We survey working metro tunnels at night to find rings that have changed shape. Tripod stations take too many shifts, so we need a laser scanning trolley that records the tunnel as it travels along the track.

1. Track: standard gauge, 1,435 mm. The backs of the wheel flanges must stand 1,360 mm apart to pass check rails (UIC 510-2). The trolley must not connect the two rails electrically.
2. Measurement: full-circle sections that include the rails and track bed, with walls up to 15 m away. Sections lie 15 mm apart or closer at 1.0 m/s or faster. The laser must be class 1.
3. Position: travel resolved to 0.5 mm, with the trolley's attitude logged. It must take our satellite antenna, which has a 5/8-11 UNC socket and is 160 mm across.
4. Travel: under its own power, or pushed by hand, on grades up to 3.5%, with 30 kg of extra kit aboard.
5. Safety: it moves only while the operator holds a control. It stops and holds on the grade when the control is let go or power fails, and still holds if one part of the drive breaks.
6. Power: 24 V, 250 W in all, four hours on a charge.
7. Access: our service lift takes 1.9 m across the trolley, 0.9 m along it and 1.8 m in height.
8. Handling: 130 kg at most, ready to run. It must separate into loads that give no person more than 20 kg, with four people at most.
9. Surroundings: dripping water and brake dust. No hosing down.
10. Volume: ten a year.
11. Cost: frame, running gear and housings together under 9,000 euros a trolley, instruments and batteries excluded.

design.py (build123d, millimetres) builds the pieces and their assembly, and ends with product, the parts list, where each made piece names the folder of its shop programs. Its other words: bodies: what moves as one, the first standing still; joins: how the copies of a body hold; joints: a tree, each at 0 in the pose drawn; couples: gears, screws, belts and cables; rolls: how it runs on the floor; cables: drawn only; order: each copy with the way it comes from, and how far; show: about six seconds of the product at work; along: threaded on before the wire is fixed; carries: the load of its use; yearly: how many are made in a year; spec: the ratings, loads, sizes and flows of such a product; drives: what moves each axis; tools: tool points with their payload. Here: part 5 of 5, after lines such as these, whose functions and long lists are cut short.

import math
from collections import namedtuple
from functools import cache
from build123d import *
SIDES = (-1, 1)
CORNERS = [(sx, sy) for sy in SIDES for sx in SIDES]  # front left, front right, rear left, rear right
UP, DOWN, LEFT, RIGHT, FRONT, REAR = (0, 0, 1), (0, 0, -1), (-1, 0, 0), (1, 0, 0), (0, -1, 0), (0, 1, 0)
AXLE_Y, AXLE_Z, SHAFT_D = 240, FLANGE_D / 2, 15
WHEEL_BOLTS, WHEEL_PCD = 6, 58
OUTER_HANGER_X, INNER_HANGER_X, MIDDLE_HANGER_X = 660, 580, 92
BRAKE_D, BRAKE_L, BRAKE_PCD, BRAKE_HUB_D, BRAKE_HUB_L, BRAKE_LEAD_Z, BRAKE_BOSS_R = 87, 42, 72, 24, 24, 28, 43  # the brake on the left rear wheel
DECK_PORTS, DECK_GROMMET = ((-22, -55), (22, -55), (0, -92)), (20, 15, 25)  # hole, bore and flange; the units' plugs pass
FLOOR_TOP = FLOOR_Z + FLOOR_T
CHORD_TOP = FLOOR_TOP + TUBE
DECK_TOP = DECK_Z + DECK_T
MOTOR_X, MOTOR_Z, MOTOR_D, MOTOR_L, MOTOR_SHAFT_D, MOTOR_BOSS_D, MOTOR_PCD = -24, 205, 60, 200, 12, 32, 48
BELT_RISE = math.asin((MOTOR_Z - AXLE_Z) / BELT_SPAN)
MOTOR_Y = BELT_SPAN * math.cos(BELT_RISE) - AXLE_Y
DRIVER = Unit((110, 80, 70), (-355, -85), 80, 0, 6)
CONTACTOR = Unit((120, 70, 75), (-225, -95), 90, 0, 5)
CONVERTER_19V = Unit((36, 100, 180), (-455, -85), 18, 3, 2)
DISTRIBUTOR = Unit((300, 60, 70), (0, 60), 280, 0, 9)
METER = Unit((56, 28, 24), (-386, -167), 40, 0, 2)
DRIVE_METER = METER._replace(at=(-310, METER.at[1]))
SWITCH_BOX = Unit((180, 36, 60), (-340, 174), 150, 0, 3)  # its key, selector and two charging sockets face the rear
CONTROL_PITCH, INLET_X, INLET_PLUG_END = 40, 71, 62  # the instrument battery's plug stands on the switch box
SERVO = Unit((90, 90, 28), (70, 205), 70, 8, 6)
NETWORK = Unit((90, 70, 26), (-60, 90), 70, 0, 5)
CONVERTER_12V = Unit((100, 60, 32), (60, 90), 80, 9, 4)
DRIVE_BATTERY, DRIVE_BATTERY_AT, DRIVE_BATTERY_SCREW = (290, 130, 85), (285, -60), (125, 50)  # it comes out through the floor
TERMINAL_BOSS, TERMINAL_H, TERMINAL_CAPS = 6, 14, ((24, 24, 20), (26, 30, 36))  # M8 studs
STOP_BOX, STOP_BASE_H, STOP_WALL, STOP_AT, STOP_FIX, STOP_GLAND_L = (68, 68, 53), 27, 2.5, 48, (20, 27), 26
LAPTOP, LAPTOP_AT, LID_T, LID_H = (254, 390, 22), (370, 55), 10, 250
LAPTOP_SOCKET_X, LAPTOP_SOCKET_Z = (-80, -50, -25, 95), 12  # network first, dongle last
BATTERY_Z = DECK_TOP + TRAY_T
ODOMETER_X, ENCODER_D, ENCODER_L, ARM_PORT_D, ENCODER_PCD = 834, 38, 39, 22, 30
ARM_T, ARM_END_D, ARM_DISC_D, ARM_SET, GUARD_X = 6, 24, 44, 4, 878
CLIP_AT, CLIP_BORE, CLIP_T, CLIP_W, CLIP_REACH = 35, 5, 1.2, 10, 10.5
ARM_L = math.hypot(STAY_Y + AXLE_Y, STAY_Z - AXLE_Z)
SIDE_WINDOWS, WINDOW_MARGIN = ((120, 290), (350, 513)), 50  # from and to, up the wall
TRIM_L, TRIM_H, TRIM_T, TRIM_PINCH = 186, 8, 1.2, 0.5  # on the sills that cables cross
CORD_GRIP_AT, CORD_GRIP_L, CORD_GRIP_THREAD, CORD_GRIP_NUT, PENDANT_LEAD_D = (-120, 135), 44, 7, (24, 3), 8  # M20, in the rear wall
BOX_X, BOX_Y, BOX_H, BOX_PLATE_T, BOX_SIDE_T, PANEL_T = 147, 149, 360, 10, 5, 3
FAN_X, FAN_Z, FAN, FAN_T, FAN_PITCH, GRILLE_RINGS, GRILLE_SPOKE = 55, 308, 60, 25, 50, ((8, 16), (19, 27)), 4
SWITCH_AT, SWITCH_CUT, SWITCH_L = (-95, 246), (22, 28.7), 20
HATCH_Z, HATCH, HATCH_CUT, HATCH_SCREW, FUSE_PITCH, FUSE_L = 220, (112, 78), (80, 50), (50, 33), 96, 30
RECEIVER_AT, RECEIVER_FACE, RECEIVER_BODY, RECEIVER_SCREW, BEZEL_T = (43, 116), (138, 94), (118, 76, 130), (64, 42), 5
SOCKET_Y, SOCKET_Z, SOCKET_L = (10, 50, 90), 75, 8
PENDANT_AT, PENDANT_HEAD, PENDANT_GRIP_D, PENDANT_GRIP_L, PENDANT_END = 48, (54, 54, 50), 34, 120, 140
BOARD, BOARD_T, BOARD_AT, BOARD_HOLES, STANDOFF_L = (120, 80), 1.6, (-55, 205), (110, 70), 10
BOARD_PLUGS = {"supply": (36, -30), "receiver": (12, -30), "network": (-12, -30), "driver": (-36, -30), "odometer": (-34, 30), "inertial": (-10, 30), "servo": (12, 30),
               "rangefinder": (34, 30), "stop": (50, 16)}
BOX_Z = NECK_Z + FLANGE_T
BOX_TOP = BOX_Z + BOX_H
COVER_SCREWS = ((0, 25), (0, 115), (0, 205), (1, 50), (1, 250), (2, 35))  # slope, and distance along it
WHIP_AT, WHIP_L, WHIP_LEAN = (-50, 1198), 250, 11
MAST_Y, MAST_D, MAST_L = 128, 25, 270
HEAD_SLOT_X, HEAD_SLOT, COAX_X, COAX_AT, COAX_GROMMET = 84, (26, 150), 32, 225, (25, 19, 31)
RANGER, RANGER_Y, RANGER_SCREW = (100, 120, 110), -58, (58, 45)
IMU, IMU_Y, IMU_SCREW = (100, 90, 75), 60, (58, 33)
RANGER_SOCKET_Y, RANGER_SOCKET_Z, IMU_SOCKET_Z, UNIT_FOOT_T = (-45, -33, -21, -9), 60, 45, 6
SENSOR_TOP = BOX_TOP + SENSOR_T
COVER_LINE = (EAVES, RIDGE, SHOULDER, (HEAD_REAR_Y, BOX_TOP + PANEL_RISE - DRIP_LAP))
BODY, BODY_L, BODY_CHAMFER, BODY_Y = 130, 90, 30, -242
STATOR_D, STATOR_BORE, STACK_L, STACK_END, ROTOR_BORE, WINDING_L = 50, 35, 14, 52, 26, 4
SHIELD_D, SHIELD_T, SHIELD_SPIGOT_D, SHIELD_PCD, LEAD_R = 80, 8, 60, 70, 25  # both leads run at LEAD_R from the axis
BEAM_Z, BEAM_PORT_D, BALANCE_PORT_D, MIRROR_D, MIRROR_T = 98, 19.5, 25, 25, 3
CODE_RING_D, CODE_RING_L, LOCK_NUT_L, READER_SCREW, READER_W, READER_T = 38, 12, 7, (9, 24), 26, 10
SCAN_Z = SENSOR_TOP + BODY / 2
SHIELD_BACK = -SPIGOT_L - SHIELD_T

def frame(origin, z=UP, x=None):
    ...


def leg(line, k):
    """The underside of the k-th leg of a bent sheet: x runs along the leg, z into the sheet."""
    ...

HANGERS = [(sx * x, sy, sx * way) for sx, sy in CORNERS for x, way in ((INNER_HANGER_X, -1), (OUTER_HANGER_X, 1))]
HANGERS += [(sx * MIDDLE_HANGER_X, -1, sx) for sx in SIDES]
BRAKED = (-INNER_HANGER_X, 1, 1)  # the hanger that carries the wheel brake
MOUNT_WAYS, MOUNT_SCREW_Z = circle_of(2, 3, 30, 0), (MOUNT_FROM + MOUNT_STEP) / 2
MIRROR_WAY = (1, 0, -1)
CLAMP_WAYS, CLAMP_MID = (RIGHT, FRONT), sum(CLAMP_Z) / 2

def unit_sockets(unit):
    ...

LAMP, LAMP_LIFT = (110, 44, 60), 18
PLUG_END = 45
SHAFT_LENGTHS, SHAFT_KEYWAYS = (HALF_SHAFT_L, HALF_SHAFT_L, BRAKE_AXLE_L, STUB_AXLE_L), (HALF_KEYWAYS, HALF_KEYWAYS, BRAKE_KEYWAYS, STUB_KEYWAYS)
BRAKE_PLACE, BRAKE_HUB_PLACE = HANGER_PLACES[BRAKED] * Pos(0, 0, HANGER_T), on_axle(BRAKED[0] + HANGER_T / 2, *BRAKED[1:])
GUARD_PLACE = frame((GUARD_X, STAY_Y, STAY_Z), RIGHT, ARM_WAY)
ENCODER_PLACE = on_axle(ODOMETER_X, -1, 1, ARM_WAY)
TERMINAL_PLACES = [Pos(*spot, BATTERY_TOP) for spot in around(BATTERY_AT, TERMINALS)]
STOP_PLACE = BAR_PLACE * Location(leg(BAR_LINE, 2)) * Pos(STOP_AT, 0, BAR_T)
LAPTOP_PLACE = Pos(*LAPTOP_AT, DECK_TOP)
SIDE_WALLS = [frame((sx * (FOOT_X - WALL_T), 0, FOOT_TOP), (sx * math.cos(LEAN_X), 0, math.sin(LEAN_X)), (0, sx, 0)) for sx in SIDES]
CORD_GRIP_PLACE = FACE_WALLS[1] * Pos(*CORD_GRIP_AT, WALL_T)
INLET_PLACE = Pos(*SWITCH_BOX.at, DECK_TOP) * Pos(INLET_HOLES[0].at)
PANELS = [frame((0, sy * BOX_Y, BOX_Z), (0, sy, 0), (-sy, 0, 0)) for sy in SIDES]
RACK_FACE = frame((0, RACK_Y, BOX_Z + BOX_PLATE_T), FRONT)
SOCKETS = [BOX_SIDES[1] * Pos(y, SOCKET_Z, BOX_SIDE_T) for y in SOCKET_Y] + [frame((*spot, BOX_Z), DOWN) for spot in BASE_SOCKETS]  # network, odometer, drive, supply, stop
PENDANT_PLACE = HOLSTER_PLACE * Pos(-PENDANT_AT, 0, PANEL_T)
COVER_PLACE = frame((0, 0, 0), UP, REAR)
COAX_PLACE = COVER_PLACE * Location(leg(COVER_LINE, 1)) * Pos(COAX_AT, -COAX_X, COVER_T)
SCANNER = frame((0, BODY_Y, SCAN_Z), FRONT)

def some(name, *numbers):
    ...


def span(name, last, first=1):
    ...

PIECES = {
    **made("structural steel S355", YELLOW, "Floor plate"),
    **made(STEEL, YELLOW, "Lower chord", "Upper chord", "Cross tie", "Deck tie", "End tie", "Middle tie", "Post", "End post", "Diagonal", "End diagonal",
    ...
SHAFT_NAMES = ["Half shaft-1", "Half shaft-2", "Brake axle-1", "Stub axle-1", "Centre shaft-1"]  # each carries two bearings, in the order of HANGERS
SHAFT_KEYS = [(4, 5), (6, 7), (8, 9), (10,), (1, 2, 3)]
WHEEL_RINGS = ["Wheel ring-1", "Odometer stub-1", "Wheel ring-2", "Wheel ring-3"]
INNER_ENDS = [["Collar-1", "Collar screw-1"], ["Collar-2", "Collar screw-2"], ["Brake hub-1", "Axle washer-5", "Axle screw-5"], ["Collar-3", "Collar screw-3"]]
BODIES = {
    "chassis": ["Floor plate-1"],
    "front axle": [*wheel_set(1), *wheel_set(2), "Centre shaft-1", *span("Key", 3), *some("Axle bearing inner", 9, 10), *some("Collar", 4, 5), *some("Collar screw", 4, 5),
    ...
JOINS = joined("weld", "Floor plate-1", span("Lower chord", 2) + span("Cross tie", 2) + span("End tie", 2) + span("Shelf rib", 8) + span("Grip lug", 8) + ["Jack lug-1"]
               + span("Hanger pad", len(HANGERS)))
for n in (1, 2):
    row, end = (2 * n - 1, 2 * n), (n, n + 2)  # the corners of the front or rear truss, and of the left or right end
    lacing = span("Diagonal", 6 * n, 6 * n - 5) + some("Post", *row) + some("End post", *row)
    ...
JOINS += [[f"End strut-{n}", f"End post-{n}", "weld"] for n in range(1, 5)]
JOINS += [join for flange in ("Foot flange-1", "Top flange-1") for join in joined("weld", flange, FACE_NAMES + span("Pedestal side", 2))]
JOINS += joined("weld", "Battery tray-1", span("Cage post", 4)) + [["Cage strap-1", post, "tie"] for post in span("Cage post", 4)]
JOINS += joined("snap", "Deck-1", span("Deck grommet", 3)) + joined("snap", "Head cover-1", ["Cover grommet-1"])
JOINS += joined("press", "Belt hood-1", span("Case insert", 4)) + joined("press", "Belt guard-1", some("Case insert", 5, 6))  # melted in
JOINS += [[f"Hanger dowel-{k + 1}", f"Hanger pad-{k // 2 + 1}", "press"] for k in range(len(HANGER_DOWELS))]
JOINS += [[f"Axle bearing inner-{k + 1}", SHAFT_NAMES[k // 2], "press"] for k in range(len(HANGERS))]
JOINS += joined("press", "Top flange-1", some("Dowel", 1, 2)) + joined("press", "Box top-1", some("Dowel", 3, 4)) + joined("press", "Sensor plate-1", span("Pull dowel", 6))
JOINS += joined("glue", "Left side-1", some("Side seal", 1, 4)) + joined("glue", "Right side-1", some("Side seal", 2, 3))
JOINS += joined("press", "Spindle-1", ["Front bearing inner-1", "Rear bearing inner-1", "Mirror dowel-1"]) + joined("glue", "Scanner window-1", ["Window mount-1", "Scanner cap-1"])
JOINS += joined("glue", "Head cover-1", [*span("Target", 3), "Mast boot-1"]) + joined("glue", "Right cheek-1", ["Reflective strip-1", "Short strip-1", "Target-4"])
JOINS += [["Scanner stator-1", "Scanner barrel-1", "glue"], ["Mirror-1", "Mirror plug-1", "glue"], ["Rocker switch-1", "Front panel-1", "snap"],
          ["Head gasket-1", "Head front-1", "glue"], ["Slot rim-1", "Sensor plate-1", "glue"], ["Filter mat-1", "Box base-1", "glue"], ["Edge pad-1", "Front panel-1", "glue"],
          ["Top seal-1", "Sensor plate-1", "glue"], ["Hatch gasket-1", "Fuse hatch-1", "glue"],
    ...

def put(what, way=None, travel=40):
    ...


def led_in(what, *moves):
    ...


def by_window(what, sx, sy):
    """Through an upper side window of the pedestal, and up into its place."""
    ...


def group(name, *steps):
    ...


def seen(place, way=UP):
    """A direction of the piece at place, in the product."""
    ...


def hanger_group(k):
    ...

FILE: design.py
def wheel_group(n):
    """A shaft with its hangers, its collar or brake, and its wheel, built on the bench."""
    sx, sy = CORNERS[n - 1]
    out, back, length, (first, *others) = (sx, 0, 0), (-sx, 0, 0), SHAFT_LENGTHS[n - 1], INNER_ENDS[n - 1]
    keys = put(some("Key", *SHAFT_KEYS[n - 1]), UP)
    if HANGERS[2 * n - 2] == BRAKED:
        inner_end = [keys, put(["Wheel brake-1", first], back, 60), put(span("Brake screw", 3), back, 60), *[put(name, back) for name in others]]
    else:
        inner_end = [put(first, back, length), put(others, UP), keys]
    return [hanger_group(2 * n - 1), hanger_group(2 * n),
            group(f"wheel set {n}", put(SHAFT_NAMES[n - 1]), put(f"Backing ring-{2 * n}", out, 90), put(f"@hanger {2 * n}", out, 90),
                  put(f"Backing ring-{2 * n - 1}", back, length), put(f"@hanger {2 * n - 1}", back, length), *inner_end,
                  *[put(f"{name}-{n}", out, 70) for name in ("Hub", "Axle washer", "Axle screw", "Wheel")], put(WHEEL_RINGS[n - 1], out, 70),
                  put(span("Wheel screw", WHEEL_BOLTS * n, WHEEL_BOLTS * (n - 1) + 1), out, 120)),
            led_in(f"@wheel set {n}", (40 * sx, 0, 0), (0, 0, -150)) if sy < 0 else put(f"@wheel set {n}", DOWN, 100)]


ORDER = [
    put("Floor plate-1"), put(span("Hanger pad", 10), DOWN), put("Jack lug-1", UP), put(span("Lower chord", 2), UP), put(span("Cross tie", 2) + span("End tie", 2), UP), put(span("Middle tie", 2), UP),
    put(span("Diagonal", 12), UP, 120), put(span("End diagonal", 4), UP, 120), put(span("Post", 6), UP, 120), put(span("Upper chord", 2), UP),
    *[put(f"End post-{n}", (0, sy, 0), 90) for n, (sx, sy) in enumerate(CORNERS, 1)], put(span("Deck tie", 2), UP),
    *[put(f"End strut-{n}", (sx, 0, 1), 120) for n, (sx, sy) in enumerate(CORNERS, 1)],
    put(span("Bearer", 2), UP), put(span("Shelf rib", 8), UP, 150), put(span("Grip lug", 8), UP, 100),
    put(some("Tube plug", 1, 3), LEFT), put(some("Tube plug", 2, 4), RIGHT), put(span("Rivet nut", 14), UP), put(span("Rest pad", 4), DOWN), put(span("Pad screw", 8), UP),

    hanger_group(9), hanger_group(10),
    group("centre set", put("Centre shaft-1"), put("Key-2", UP), put("Axle pulley-1", LEFT, 240), put("Axle pulley screw-1", REAR), {"put": ["Belt-1"], "in_place": "threaded"},
          put("Backing ring-9", LEFT, 140), put("@hanger 9", LEFT, 140), put("Backing ring-10", RIGHT, 140), put("@hanger 10", RIGHT, 140),
          put("Collar-4", LEFT, 120), put("Collar-5", RIGHT, 120), put(some("Collar screw", 4, 5), UP), put(some("Key", 1, 3), UP),
          put("Coupling-1", LEFT), put("Coupling-2", RIGHT), put(some("Coupling screw", 2, 3), FRONT)),
    put("@centre set", (0, -math.cos(BELT_RISE), -math.sin(BELT_RISE)), 360), put(span("Hanger dowel", 20, 17), UP), put(span("Hanger screw", 20, 17), UP),
    *[step for n in range(1, 5) for step in (*wheel_group(n), put(span("Hanger dowel", 4 * n, 4 * n - 3), UP), put(span("Hanger screw", 4 * n, 4 * n - 3), UP, 80))],
    put(some("Coupling screw", 1, 4), FRONT),
    group("drive", put(["Gear motor-1", "Motor shaft-1"]), put("Motor bracket-1", RIGHT, 130), put(span("Motor screw", 4), RIGHT, 60),
          put("Motor pulley-1", RIGHT), put("Motor pulley screw-1", REAR)),
    led_in("@drive", (0, 0, 5), (-160, 0, 0), (0, 0, 160)), put(span("Bracket washer", 4), DOWN), put(span("Bracket screw", 4), DOWN),
    put("Jack screw-1", FRONT, 35), put("Jack nut-1", FRONT, 20),
    group("contactor", put("Contactor box-1"), put("Charging fuse-1", REAR)), put("@contactor", UP, 150), put("Motor driver-1", UP, 150), put(span("Floor unit screw", 4), DOWN),
    put(["Towing eye-1"], UP), put(["Lamp-1", "Lamp lens-1"], UP, 160), put(span("Shelf nut", 2), DOWN, 14),
    group("hood", put("Belt hood-1"), put(span("Case insert", 4), UP)), group("guard", put("Belt guard-1"), put(some("Case insert", 5, 6), REAR)),
    put("@hood", UP, 160), led_in("@guard", (0, 25, 0), (0, 0, -130)), put(span("Case screw", 4), DOWN), put("Pulley cap-1", FRONT, 60), put(some("Case screw", 5, 6), FRONT),

    group("encoder", put(["Encoder-1", "Encoder shaft-1"]), put("Encoder arm-1", LEFT), put(span("Encoder screw", 3), LEFT)),
    group("guard arm", put("Guard arm-1"), put("Cable clip-1", LEFT), put("Clip screw-1", LEFT)),
    put("Stay-1", RIGHT, 200), put("Stay screw-1", LEFT), put("@encoder", RIGHT, 90), *[put(f"Clamp screw-{n}", seen(ENCODER_PLACE, way), 15) for n, way in enumerate(CLAMP_WAYS, 1)],
    put("Arm spacer-1", RIGHT, 80), put("@guard arm", RIGHT), put("Arm screw-1", RIGHT, 80),
    put(span("Grip", 4), UP), put(some("Grip screw", 1, 2) + some("Grip pin", 3, 4), FRONT), put(some("Grip screw", 3, 4) + some("Grip pin", 1, 2), REAR),

    group("cage", put("Battery tray-1"), put(span("Cage post", 4), UP)),
    group("deck", put("Deck-1"), put(span("Deck grommet", 3), UP, 15), put("@cage", UP), put(span("Battery rod", 2), UP), put(some("Rod nut", 1, 2), UP, 240), put(some("Rod nut", 3, 4), DOWN),
          put(["Meter-1", "Meter display-1"], UP), put(["Drive meter-1", "Drive meter display-1"], UP), put(["Laptop converter-1", "Distributor-1", "Switch box-1"], UP),
          put(span("Meter screw", 4) + span("Deck unit screw", 6), DOWN), put("Battery socket-1", UP)),
    put(span("Foot dowel", 2), UP), put("@deck", UP), put(span("Deck screw", 14), UP), put("Battery-1", UP, 240),
    {"put": ["Cage strap-1"], "in_place": "tied"}, put(["Terminal cap-1", "Terminal fuse-1"], UP),
    group("stop", put("Battery bar-1"), put("Stop box-1", seen(STOP_PLACE)), put(span("Stop screw", 2), seen(STOP_PLACE)), put(["Stop lid-1", "Stop knob-1"], seen(STOP_PLACE))),
    put("@stop", UP, 60), put(span("Wing nut", 2), UP),

    group("pedestal", put("Foot flange-1"), put(span("Pedestal side", 2), UP), put("Pedestal face-1", FRONT), put("Pedestal back-1", REAR), put("Top flange-1", UP)),
    put("@pedestal", UP, 120), put(span("Foot washer", 4), UP), put(span("Foot bolt", 4), UP),
    *[led_in(f"Edge trim-{n}", seen(place, (0, 15, 0)), seen(place, (0, 0, 20))) for n, place in enumerate(SIDE_WALLS, 1)],
    put("Cord grip-1", seen(CORD_GRIP_PLACE)), led_in("Cord grip nut-1", seen(CORD_GRIP_PLACE, (0, 0, -100)), (0, 0, 60), (150, 0, 0)),

    group("base", put("Box base-1"), put(["Supply socket-1", "Stop socket-1"], DOWN), put("Filter mat-1", DOWN)), put(some("Dowel", 1, 2), UP), put("@base", UP),
    *[by_window(f"{name}-{n}", sx, sy) for name in ("Box washer", "Box bolt") for n, (sx, sy) in enumerate(CORNERS, 1)],
    group("rack", put("Equipment rack-1"), put(["Scanner servo-1", "Network switch-1", "Converter-1"] + span("Standoff", 4), FRONT),
          put(span("Rack unit screw", 6) + span("Standoff screw", 4), REAR), put("Timing board-1", FRONT), put(span("Board screw", 4), FRONT)),
    put("@rack", UP), put(span("Rack screw", 2), UP), put("Left side-1", LEFT), put(span("Side screw", 3), LEFT), put("Right side-1", RIGHT), put(span("Side screw", 9, 7), RIGHT),
    put("Box top-1", UP), put(span("Side screw", 6, 4), LEFT), put(span("Side screw", 12, 10), RIGHT),
    put(["Network socket-1", "Odometer socket-1", "Drive socket-1"], RIGHT), put(some("Dowel", 3, 4), UP), put(some("Side seal", 1, 2), FRONT), put(some("Side seal", 3, 4), REAR),

    group("mirror", put("Mirror plug-1"), put("Mirror-1", seen(SCANNER, MIRROR_WAY))),
    group("spindle", put("Spindle-1"), put(["Front bearing outer-1", "Front bearing inner-1"], REAR, 120), put("Scanner rotor-1", REAR, 100), put("Rotor sleeve-1", REAR, 80),
          put("Mirror dowel-1", FRONT), put("@mirror", FRONT, 60), put(span("Mirror plug screw", 4), FRONT)),
    group("nose", put("Window mount-1"), put("Scanner window-1", FRONT, 80), put("Scanner cap-1", FRONT), put("End disc-1", FRONT), put("Disc screw-1", FRONT)),
    group("back", put("Scanner back-1"), put("Back seal-1", FRONT, 15), put(span("Gland", 2), REAR, 60)),
    group("scanner", put("Scanner barrel-1"), put("Scanner stator-1", REAR, 80), put("@spindle", FRONT, 120), put("End shield-1", REAR, 50), put(span("Shield screw", 4), REAR),
          put("Wave washer-1", REAR), put(["Rear bearing outer-1", "Rear bearing inner-1"], REAR), put("Code ring-1", REAR), put("Lock nut-1", REAR), put("Read head-1", REAR), put(span("Reader screw", 2), REAR),
          put("Lead shroud-1", REAR), put(span("Shroud screw", 2), REAR, 50),
          put("Nose seal-1", FRONT, 80), put("@nose", FRONT, 100), *[put(f"Nose screw-{n}", seen(SCANNER, way)) for n, way in enumerate(MOUNT_WAYS, 1)],
          put("Barrel seal-1", REAR, 50), put("Scanner body-1", REAR, 50), put(span("Barrel screw", 4), REAR, 120), put("@back", REAR, 60), put(span("Back screw", 3), REAR),
          put("Desiccant-1", RIGHT)),
    group("rangefinder", put("Rangefinder-1"), put("Lens seal-1", FRONT)),
    group("head", put("Sensor plate-1"), put("Head front-1", FRONT, 110), put(span("Head front screw", 4), FRONT), put("Head gasket-1", FRONT, 110), put("Top seal-1", REAR),
          led_in("@rangefinder", (0, 95, 0), (0, 0, 150)), put(span("Pull dowel", 6, 3), UP, 130), put("Inertial unit-1", UP, 120), put(span("Sensor screw", 8), UP, 130),
          put("@scanner", FRONT, 100), put(span("Pull dowel", 2), DOWN), put(span("Body screw", 4), DOWN),
          put("Slot rim-1", UP, 20), put("Antenna mast-1", UP), put("Mast screw-1", DOWN)),
    put("@head", UP), put(span("Head bolt", 4), UP),

    # Box and head are wired now, through the open front and rear; the front panel is plugged in on its long leads, and shut before the rear one.
    group("hatch", put("Fuse hatch-1"), put("Hatch gasket-1", REAR)),
    group("panel", put("Front panel-1"), put(["Fan frame-1", "Fan rotor-1"], REAR), put(["Fan frame-2", "Fan rotor-2"], REAR), put("Fuse block-1", REAR),
          put(span("Fan screw", 8) + span("Fuse screw", 2), FRONT), put("Rocker switch-1", FRONT), put(["Receiver-1", "Receiver display-1"], FRONT, 150), put("@hatch", FRONT),
          put(span("Receiver screw", 4) + span("Hatch screw", 4), FRONT), put("Edge pad-1", FRONT)),
    led_in("@panel", (0, -8, 0), (0, 0, -8), (0, -150, 0)), put(span("Panel screw", 8), FRONT),
    put("Rear panel-1", REAR), put(span("Panel screw", 16, 9), REAR), put("Holster-1", REAR), put(span("Holster screw", 2), REAR),
    put("Left cheek-1", LEFT), put(span("Cheek screw", 3) + span("Skirt screw", 2), LEFT), put("Right cheek-1", RIGHT), put(span("Cheek screw", 6, 4) + span("Skirt screw", 4, 3), RIGHT),
    put("Head cover-1", UP, 320), put("Cover grommet-1", seen(COAX_PLACE), 15), put("Mast boot-1", UP, 280),
    *[put(some("Cover screw", 2 * n - 1, 2 * n), seen(COVER_PLACE, tuple(leg(COVER_LINE, k).z_dir))) for n, (k, along) in enumerate(COVER_SCREWS, 1)],
    put(span("Target", 3), seen(COVER_PLACE, tuple(leg(COVER_LINE, 0).z_dir))), put(["Reflective strip-1", "Short strip-1", "Target-4"], RIGHT),
    put("Whip antenna-1", RIGHT), put("Antenna-1", UP),
    put(["Network plug-1", "Odometer plug-1", "Drive plug-1"], RIGHT), by_window("Stop plug-1", -1, -1), by_window("Supply plug-1", -1, -1), put(["Pendant-1", "Pendant knob-1"], UP, 150),
    put(["Laptop base-1", "Laptop keys-1", "Laptop lid-1", "Laptop screen-1"], UP), put("Dongle-1", FRONT), put("Mouse-1", UP),
    led_in("Drive battery-1", (0, 160, 0), (0, 0, -130)), put(span("Pack screw", 4), DOWN), put("Battery plug-1", UP),
]


def lead(d, finish, *corners, hangs=False):
    """A cable on the chassis along straight runs, bent at five diameters; one that hangs free bends as widely as it can."""
    corners = [Vector(corner) for corner in corners]
    runs = [b - a for a, b in zip(corners, corners[1:])]
    ways = [run.normalized() for run in runs]
    room = [run.length / (1 if k in (0, len(runs) - 1) else 2) for k, run in enumerate(runs)]
    marks = [(corners[0], ways[0])]
    for k, corner in enumerate(corners[1:-1]):
        back = min(room[k], room[k + 1], math.inf if hangs else 5 * d * math.tan(math.radians(ways[k].get_angle(ways[k + 1])) / 2))
        marks += [(corner - ways[k] * back, ways[k]), (corner + ways[k + 1] * back, ways[k + 1])]
    marks.append((corners[-1], ways[-1]))
    marks = marks[:1] + [mark for before, mark in zip(marks, marks[1:-1]) if min((mark[0] - other).length for other in (before[0], corners[-1])) > 3] + marks[-1:]
    return {"d": d, "finish": finish, "through": [["chassis", [round(v, 1) for v in at], [round(v, 3) for v in way]] for at, way in marks]}


def out_of(place, spot, rise):
    """A terminal, and the corner that stands over it."""
    return [tuple((place * Pos(*spot) * Pos(0, 0, z)).position) for z in (0, rise)]


def socket(place, unit, k, rise):
    return out_of(place * Pos(*unit.at), unit_sockets(unit)[k], rise)


def pad(name, rise):
    return out_of(RACK_FACE * Pos(*BOARD_AT, STANDOFF_L), (*BOARD_PLUGS[name], BOARD_T), rise)


def fuse(x, y, rise):
    return out_of(PANELS[0] * frame((x, HATCH_Z + y, 0), DOWN), (0, 0, FUSE_L), rise)


def switch(x, rise):
    return out_of(PANELS[0] * frame((*SWITCH_AT, PANEL_T), DOWN), (x, 0, SWITCH_L), rise)


def receiver(x, rise):
    return out_of(PANELS[0] * frame((*RECEIVER_AT, PANEL_T), DOWN), (x, -20, RECEIVER_BODY[2]), rise)


def terminal(k, rise):
    return out_of(TERMINAL_PLACES[k], (0, 0, TERMINAL_CAPS[k][2] + 1), rise)


def stop_gland(rise):
    return out_of(STOP_PLACE * frame((0, STOP_BOX[1] / 2, STOP_BASE_H / 2), REAR), (0, 0, STOP_GLAND_L), rise)


def battery_plug(x, rise):
    return out_of(INLET_PLACE, (x, 0, INLET_PLUG_END), rise)


def over_sill(y, d):
    """Into the pedestal, lying on the trim of its left window."""
    x, _, z = (SIDE_WALLS[0] * Pos(0, SIDE_WINDOWS[0][0] + TRIM_T)).position
    return [(x + side * 5 * d, y, z + d / 2 + 0.5) for side in SIDES]


def through_deck(k, top, bottom):
    return [(*DECK_PORTS[k], z) for z in (top, bottom)]


def by_guard(x, y, z):
    return (GUARD_PLACE * Pos(x, y, z)).position


def outside(k, rise):
    return out_of(SOCKETS[k], (0, 0, PLUG_END), rise)


def inside(k, rise):
    return out_of(SOCKETS[k], (0, 0, -SOCKET_L), -rise)


def through_slot(y, top):
    """Down through the sensor plate."""
    return [(HEAD_SLOT_X, y, top), (HEAD_SLOT_X, y, BOX_TOP - 45)]


def to_rangefinder(k):
    return [*to(through_slot(RANGER_SOCKET_Y[k], RANGER_LEAD_Z)), (RANGER[0] / 2 - 4, RANGER_SOCKET_Y[k], RANGER_LEAD_Z)]


def to_scanner(y, z, end):
    """Up through the sensor plate, across behind the head's front, and through a gland as far as end."""
    return [*to(through_slot(y, z)), (HEAD_SLOT_X, CROSS_Y, z), (0, CROSS_Y, z), (0, BODY_Y - end, z)]


def to(corners):
    return corners[::-1]


RED, BLACK, WHITE, GREY, BLUE = (f"{colour} plastic" for colour in ("red", "black", "white", "grey", "blue"))
ON_FLOOR, ON_DECK, ON_TRAY = (Pos(0, 0, z) for z in (FLOOR_TOP, DECK_TOP, BATTERY_Z))
MOTOR_BACK, LAPTOP_BACK, BRAKE_LEAD_X = MOTOR_X - MOTOR_L, LAPTOP_AT[0] - LAPTOP[0] / 2, BRAKE_PLACE.position.X + BRAKE_LEAD_Z
IN_CLIP, ENCODER_GLAND = (-CLIP_REACH, -CLIP_BORE / 2 - CLIP_T), (0, ODOMETER_X + 30 - GUARD_X)
STATOR_LEAD_Z, READER_LEAD_Z, RANGER_LEAD_Z, CROSS_Y = SCAN_Z - LEAD_R, SCAN_Z + LEAD_R, SENSOR_TOP + RANGER_SOCKET_Z, -128

CABLES = [
    # The instrument battery's two leads, which end in its plug
    lead(7, RED, *terminal(1, 60), (-300, 10, 590), *to(battery_plug(-4, 140)), hangs=True),
    lead(6, BLACK, *terminal(0, 35), (-410, -165, 553), (-405, -185, 445), (-262, -175, 425), (-262, -60, 440), (-262, 90, 500), *to(battery_plug(4, 80)), hangs=True),
    # Meters, switches, laptop supply and lamp
    lead(10, BLACK, *socket(ON_DECK, SWITCH_BOX, 2, 75), over_sill(75, 10)[0], *to(socket(ON_DECK, DISTRIBUTOR, 0, 66))),
    lead(3, BLACK, *socket(ON_TRAY, METER, 0, 110), (-430, -150, 440), (-430, 130, 440), *to(socket(ON_DECK, SWITCH_BOX, 0, 60))),
    lead(4, BLACK, *socket(ON_TRAY, DRIVE_METER, 1, 30), (-235, -150, 350), (-225, -70, 425), over_sill(-70, 4)[1], *through_deck(2, 425, 266), (-60, -105, 266),
         *to(socket(ON_FLOOR, CONTACTOR, 3, 40))),
    lead(6, GREY, *stop_gland(30), (-235, -20, 450), *over_sill(-15, 6), (-60, 20, 480), *to(socket(ON_DECK, DISTRIBUTOR, 3, 120))),
    lead(PENDANT_LEAD_D, GREY, *out_of(PENDANT_PLACE, (0, 0, -PENDANT_END), -120), (100, 330, 520), *to(out_of(CORD_GRIP_PLACE, (0, 0, -CORD_GRIP_THREAD - 5), 170)),
         *to(socket(ON_DECK, DISTRIBUTOR, 8, 76)), hangs=True),
    lead(8, BLACK, *socket(ON_DECK, SWITCH_BOX, 1, 45), (-258, 133, 395), (-250, 45, 425), over_sill(45, 8)[1], *to(socket(ON_DECK, DISTRIBUTOR, 2, 66))),
    lead(9, GREY, *socket(ON_DECK, DISTRIBUTOR, 6, 75), *through_deck(0, 435, 256), *to(socket(ON_FLOOR, CONTACTOR, 4, 30))),
    lead(6, BLACK, *socket(ON_DECK, DISTRIBUTOR, 1, 160), (-445, 85, 520), *to(socket(ON_DECK, CONVERTER_19V, 1, 50))),
    lead(6, BLACK, *socket(ON_DECK, CONVERTER_19V, 0, 75), (-470, 85, 545), (220, 85, 545), (220, 150, DECK_TOP + LAPTOP_SOCKET_Z), (LAPTOP_BACK, 150, DECK_TOP + LAPTOP_SOCKET_Z)),
    lead(5, BLACK, *socket(ON_DECK, DISTRIBUTOR, 7, 45), *through_deck(1, 405, 255), (5, 120, 255), (5, 160, 215), (5, AXLE_Y - LAMP[1] / 2, 215)),
    # Drive: battery, driver's supply, interlock, motor with its brake, encoder, wheel brake
    lead(9, RED, (DRIVE_BATTERY_AT[0] - DRIVE_BATTERY[0] / 2, -25, 215), (105, -25, 215), (60, -25, 266), (-150, -25, 266), *to(socket(ON_FLOOR, CONTACTOR, 2, 40))),
    lead(10, RED, *socket(ON_FLOOR, CONTACTOR, 1, 45), *to(socket(ON_FLOOR, DRIVER, 4, 50))),
    lead(5, GREY, *socket(ON_FLOOR, CONTACTOR, 0, 25), *to(socket(ON_FLOOR, DRIVER, 5, 30))),
    lead(9, BLACK, *socket(ON_FLOOR, DRIVER, 3, 45), (-347, -8, 266), (-275, -8, MOTOR_Z), (MOTOR_BACK, -8, MOTOR_Z)),
    lead(5, GREY, *socket(ON_FLOOR, DRIVER, 2, 30), (-366, 22, 251), (-290, 12, MOTOR_Z), (MOTOR_BACK, 12, MOTOR_Z)),
    lead(5, BLACK, *socket(ON_FLOOR, DRIVER, 1, 30), (-385, 0, 251), (-450, 140, CHORD_TOP + 3), (BRAKE_LEAD_X, 140, CHORD_TOP + 3), (BRAKE_LEAD_X, 140, AXLE_Z),
         (BRAKE_LEAD_X, AXLE_Y - BRAKE_D / 2, AXLE_Z)),
    # From the box's five plugs to the laptop, the odometer, the motor driver and the distributor
    lead(6, WHITE, *outside(0, 65), (310, 10, 860), (295, 30, 720), (224, 100, 590), (222, 200, 470), (235, 280, 400), (390, 280, 310), (540, 265, 298), (545, -150, 298),
         (440, -165, DECK_TOP + 3.5), (340, -200, DECK_TOP + 3.5), *to(out_of(LAPTOP_PLACE * frame((LAPTOP_SOCKET_X[0], -LAPTOP[1] / 2, LAPTOP_SOCKET_Z), FRONT), (0, 0, -10), 65)), hangs=True),
    lead(5, BLACK, *outside(1, 45), (232, 55, 790), (300, 60, 640), (410, 0, 520), (610, -90, 440), (825, -110, 290), by_guard(-55, *IN_CLIP), by_guard(CLIP_AT + 22, *IN_CLIP),
         by_guard(ARM_L - ENCODER_D / 2 - 14, *ENCODER_GLAND), by_guard(ARM_L - ENCODER_D / 2, *ENCODER_GLAND), hangs=True),
    lead(5, BLACK, *outside(2, 30), (218, 70, 540), (140, 30, 470), *through_deck(2, 455, 264), (-70, -120, 264), (-394, -120, 264), *to(socket(ON_FLOOR, DRIVER, 0, 43))),
    lead(9, BLACK, *socket(ON_DECK, DISTRIBUTOR, 4, 120), *to(outside(3, 70))),
    lead(5, GREY, *socket(ON_DECK, DISTRIBUTOR, 5, 120), *to(outside(4, 70))),
    # 24 V and the stop line in the box; the five leads to the front panel hang in loops, so that it draws out by 150
    lead(8, BLACK, *inside(3, 50), (-105, 0, 945), (-105, 0, 1060), *to(switch(-5, 110))),
    lead(5, GREY, *inside(4, 167), (50, -50, 1062), *to(socket(RACK_FACE, SERVO, 1, 36))),
    lead(3, GREY, *inside(4, 130), (-5, -40, 1070), *to(pad("stop", 40))),
    lead(8, RED, *switch(6, 58), *to(fuse(-30, 12, 45))),
    *[lead(3, RED, *fuse(side * 18, 12, 20), (side * FAN_X, -99, 1146), (side * FAN_X, -136, 1146), (side * FAN_X, -136, BOX_Z + FAN_Z - FAN / 2)) for side in SIDES],
    lead(7, RED, *fuse(30, -12, 45), (5, -74, 1215), (40, -25, 1215), *to(socket(RACK_FACE, SERVO, 2, 66))),
    lead(6, RED, *fuse(6, -12, 55), (-32, -55, 1070), (-32, -50, 925), (60, -5, 925), *to(socket(RACK_FACE, CONVERTER_12V, 2, 42))),
    # 12 V and signals in the box
    lead(5, RED, *socket(RACK_FACE, CONVERTER_12V, 0, 24), *to(socket(RACK_FACE, NETWORK, 4, 30))),
    lead(5, RED, *socket(RACK_FACE, CONVERTER_12V, 1, 32), *to(pad("supply", 42))),
    lead(5, GREY, *receiver(-35, 26), (8, 4, 912), (-43, 4, 912), *to(pad("receiver", 54))),
    lead(3, GREY, *pad("network", 35), *to(socket(RACK_FACE, NETWORK, 1, 25))),
    lead(4, GREY, *pad("servo", 35), *to(socket(RACK_FACE, SERVO, 0, 23))),
    lead(4, BLUE, *socket(RACK_FACE, NETWORK, 0, 38), (-90, 10, BOX_Z + SOCKET_Z), *to(inside(0, 30))),
    lead(5, GREY, *inside(1, 20), (120, 8, 1175), (-89, 8, 1175), *to(pad("odometer", 50))),
    lead(4, GREY, *inside(2, 272), (-133, 25, 1000), (-133, 25, 1072), *to(pad("driver", 34))),
    lead(3, BLACK, (BOX_X, *WHIP_AT), (115, *WHIP_AT), (115, -40, 1052), (-45, -40, 1052), *to(socket(RACK_FACE, NETWORK, 2, 50))),
    # Head
    lead(5, RED, *socket(RACK_FACE, CONVERTER_12V, 3, 37), (124, 5, 1040), (124, -20, 1150), *to_rangefinder(0)),
    lead(4, BLUE, *socket(RACK_FACE, NETWORK, 3, 42), (20, -10, 1075), (20, -14, 1160), *to_rangefinder(1)),
    lead(4, GREY, *socket(RACK_FACE, SERVO, 3, 40), *to_rangefinder(2)),
    lead(3, GREY, *pad("rangefinder", 45), (-21, 5, 1190), *to_rangefinder(3)),
    lead(5, GREY, *pad("inertial", 34), (-65, 24, 1185), *to(through_slot(IMU_Y, SENSOR_TOP + IMU_SOCKET_Z)), (IMU[0] / 2 + 12, IMU_Y, SENSOR_TOP + IMU_SOCKET_Z)),
    lead(7, BLACK, *socket(RACK_FACE, SERVO, 5, 90), *to_scanner(-66, STATOR_LEAD_Z, STACK_END - STACK_L - WINDING_L)),
    lead(4, GREY, *socket(RACK_FACE, SERVO, 4, 75), *to_scanner(-55, READER_LEAD_Z, SHIELD_BACK - READER_T)),
    lead(4, BLACK, *receiver(40, 40), (83, 18, 912), (128, 18, 912), (128, 18, 1150), *to(through_slot(25, SENSOR_TOP + 95)), *out_of(COAX_PLACE, (0, 0, -25), 85),
         (COAX_X, MAST_Y, SENSOR_TOP + MAST_L + 2)),
]

product = {
    "name": "Rail tunnel laser scanning trolley",
    "yearly": 10,
    "pieces": PIECES,
    "bodies": BODIES,
    "joins": JOINS,
    "joints": [
        {"name": "front axle", "type": "hinge", "on": "chassis", "moves": "front axle", "at": [0, -AXLE_Y, AXLE_Z], "axis": [1, 0, 0]},
        {"name": "left rear wheel", "type": "hinge", "on": "chassis", "moves": "left rear wheel", "at": [-OUTER_HANGER_X, AXLE_Y, AXLE_Z], "axis": [1, 0, 0]},
        {"name": "right rear wheel", "type": "hinge", "on": "chassis", "moves": "right rear wheel", "at": [OUTER_HANGER_X, AXLE_Y, AXLE_Z], "axis": [1, 0, 0]},
        {"name": "motor", "type": "hinge", "on": "chassis", "moves": "motor", "at": [MOTOR_X, MOTOR_Y, MOTOR_Z], "axis": [1, 0, 0]},
        {"name": "scan", "type": "hinge", "on": "chassis", "moves": "scan mirror", "at": [0, BODY_Y - BEAM_Z, SCAN_Z], "axis": [0, 1, 0]}],
    "couples": [{"follows": "motor", "drive": "front axle", "between": ["Motor pulley-1", "Axle pulley-1"], "belt": "Belt-1"}],
    "drives": [{"joint": "front axle", "by": ["Gear motor-1", "Motor shaft-1"], "rated": 4.8, "peak": 8, "speed": 1080, "brake": True},
               {"joint": "scan", "by": ["Scanner stator-1", "Scanner rotor-1"], "rated": 0.15, "peak": 0.3, "speed": 36000}],
    "tools": [{"on": "Deck-1", "at": [LAPTOP_AT[0], 0, DECK_TOP], "payload_kg": 30}],
    # On the track it rolls on its treads, 408 mm a turn; on a floor it rolls on its flanges
    "rolls": {"along": [0, 1, 0], "driven_by": "front axle",
              "wheels": [["front axle", "Wheel-1"], ["front axle", "Wheel-2"], ["left rear wheel", "Wheel-3"], ["right rear wheel", "Wheel-4"]]},
    # All is at 24 V or less, so nothing needs an earth. The scanner is sealed, the head sheds drip past the sealed panels, and the box draws its air through the mat
    #   inside the pedestal.
    # Each supply cable but the instrument battery's two has both poles. The key on the switch box works the main relays of both batteries.
    # Rail 1: 24 V, 40 Ah battery, fused with 25 A on its plus stud. Its two leads (4 mm2) stay on their studs, and end in the keyed plug on the switch box. There
    #   it is charged in place with 5 A, through a 7.5 A fuse and a diode, and 1 A feeds the blue meter. 4 mm2 go on to the distributor, which feeds the laptop's
    #   converter (7.5 A, 0.75 mm2), the lamp (2 A, 0.5 mm2) and, by the supply plug, the box (15 A, 1.5 mm2), where the rocker switch and the fuse block feed both
    #   fans (1 A, 0.14 mm2), the scanner's servo drive (10 A, 1 mm2) and the 12 V converter (5 A, 0.75 mm2).
    # Rail 2: 12 V, 8 A from that converter, on 0.5 mm2 and a fuse each, to the rangefinder (4 A), the network switch (1 A) and the timing board (3 A), which
    #   makes its own 5 V and passes 12 V on to the receiver (0.4 A), the inertial unit (1 A) and the odometer (0.1 A).
    # Rail 3: 24 V, 20 Ah battery with its 20 A fuse, on 2.5 mm2 through the contactor box to the motor driver (10 A, 20 A peak); 1 A feeds the red meter.
    #   It is charged with 5 A at the switch box, by 0.75 mm2 cores in the control leads. These leave the contactor box through the 7.5 A charging fuse and a diode,
    #   so they are dead unless the charger feeds them. The relays' coils and the brakes have 3 A.
    # Gear motor: phases (1.5 mm2) and brake (0.5 mm2) on the driver's black lead, encoder on its grey one. Speed, direction and enable come from the board by the
    #   drive plug, and ready goes back. The driver ramps at 0.3 m/s2, and this brake gives 82 N at the treads, so the odometer's wheels neither spin nor skid.
    # Wheel brake: 0.8 A on a lead of its own from the driver (0.5 mm2), in parallel with the motor's, with a varistor. Without the belt it gives 46 N at the tread.
    # Scanner motor: phases (0.75 mm2) and Hall sensors on the servo's black lead, read head on its grey one. The servo passes the mirror's angle on to the
    #   rangefinder, which notes it with each shot, and the index to the board. The board gives the second pulse to the rangefinder and the inertial unit.
    # Odometer: by its own plug to the board's RS-422 receiver. Rangefinder, board and whip antenna meet at the network switch; the network plug leads to the laptop.
    # Receiver: its time message enters the board by an RS-232 receiver, its second pulse by a comparator at 1.6 V.
    # Hold to run: with the selector at "drive", the contactor keeps the driver powered. One channel of the pendant's paddle, held half pressed, pulls in the brake
    #   relay; the other feeds the driver's second enable input. Both go from the contactor box to the driver by the grey interlock lead (4 x 0.5 mm2). The brakes'
    #   current runs through that relay and then the driver's brake contact, which closes only once both enables are high and the motor holds the trolley. So the
    #   paddle let go or squeezed, a driver's trip, a reset of the board or a pulled lead each closes both brakes. At "push" the contactor is open, and the lead's
    #   third core passes the driver's contact: the paddle lifts the brakes, from whichever battery is live, for the hand that pushes.
    # Stop buttons, one on the battery and one on the pendant: both channels run in series to the distributor's safety relay. It drops contactor and brake relay
    #   and, by the stop plug, the servo's torque. That line carries 24 V to run; the board reads it through an optocoupler, so that a dead line or a pulled lead
    #   reads "stopped", and clears its commands. The relay stays off after a knob is released, until the start button is pressed and let go; the brakes then stay
    #   closed until a new command enables the driver. The lamp stays on, and so does logging.
    "cables": CABLES,
    "order": ORDER,
    "show": [{"light": True, "seconds": 0.5}, {"move": {"scan": 720}, "seconds": 1}, {"move": {"front axle": -540, "scan": 2880}, "seconds": 3, "steady": True},
             {"move": {"front axle": 0, "scan": 4320}, "seconds": 2, "steady": True}],
    "carries": [{"on": ["Deck-1"], "newtons": 300}],
    "spec": {"grams": 105000, "volts": 24, "watts": 250, "run_hours": 4},
}
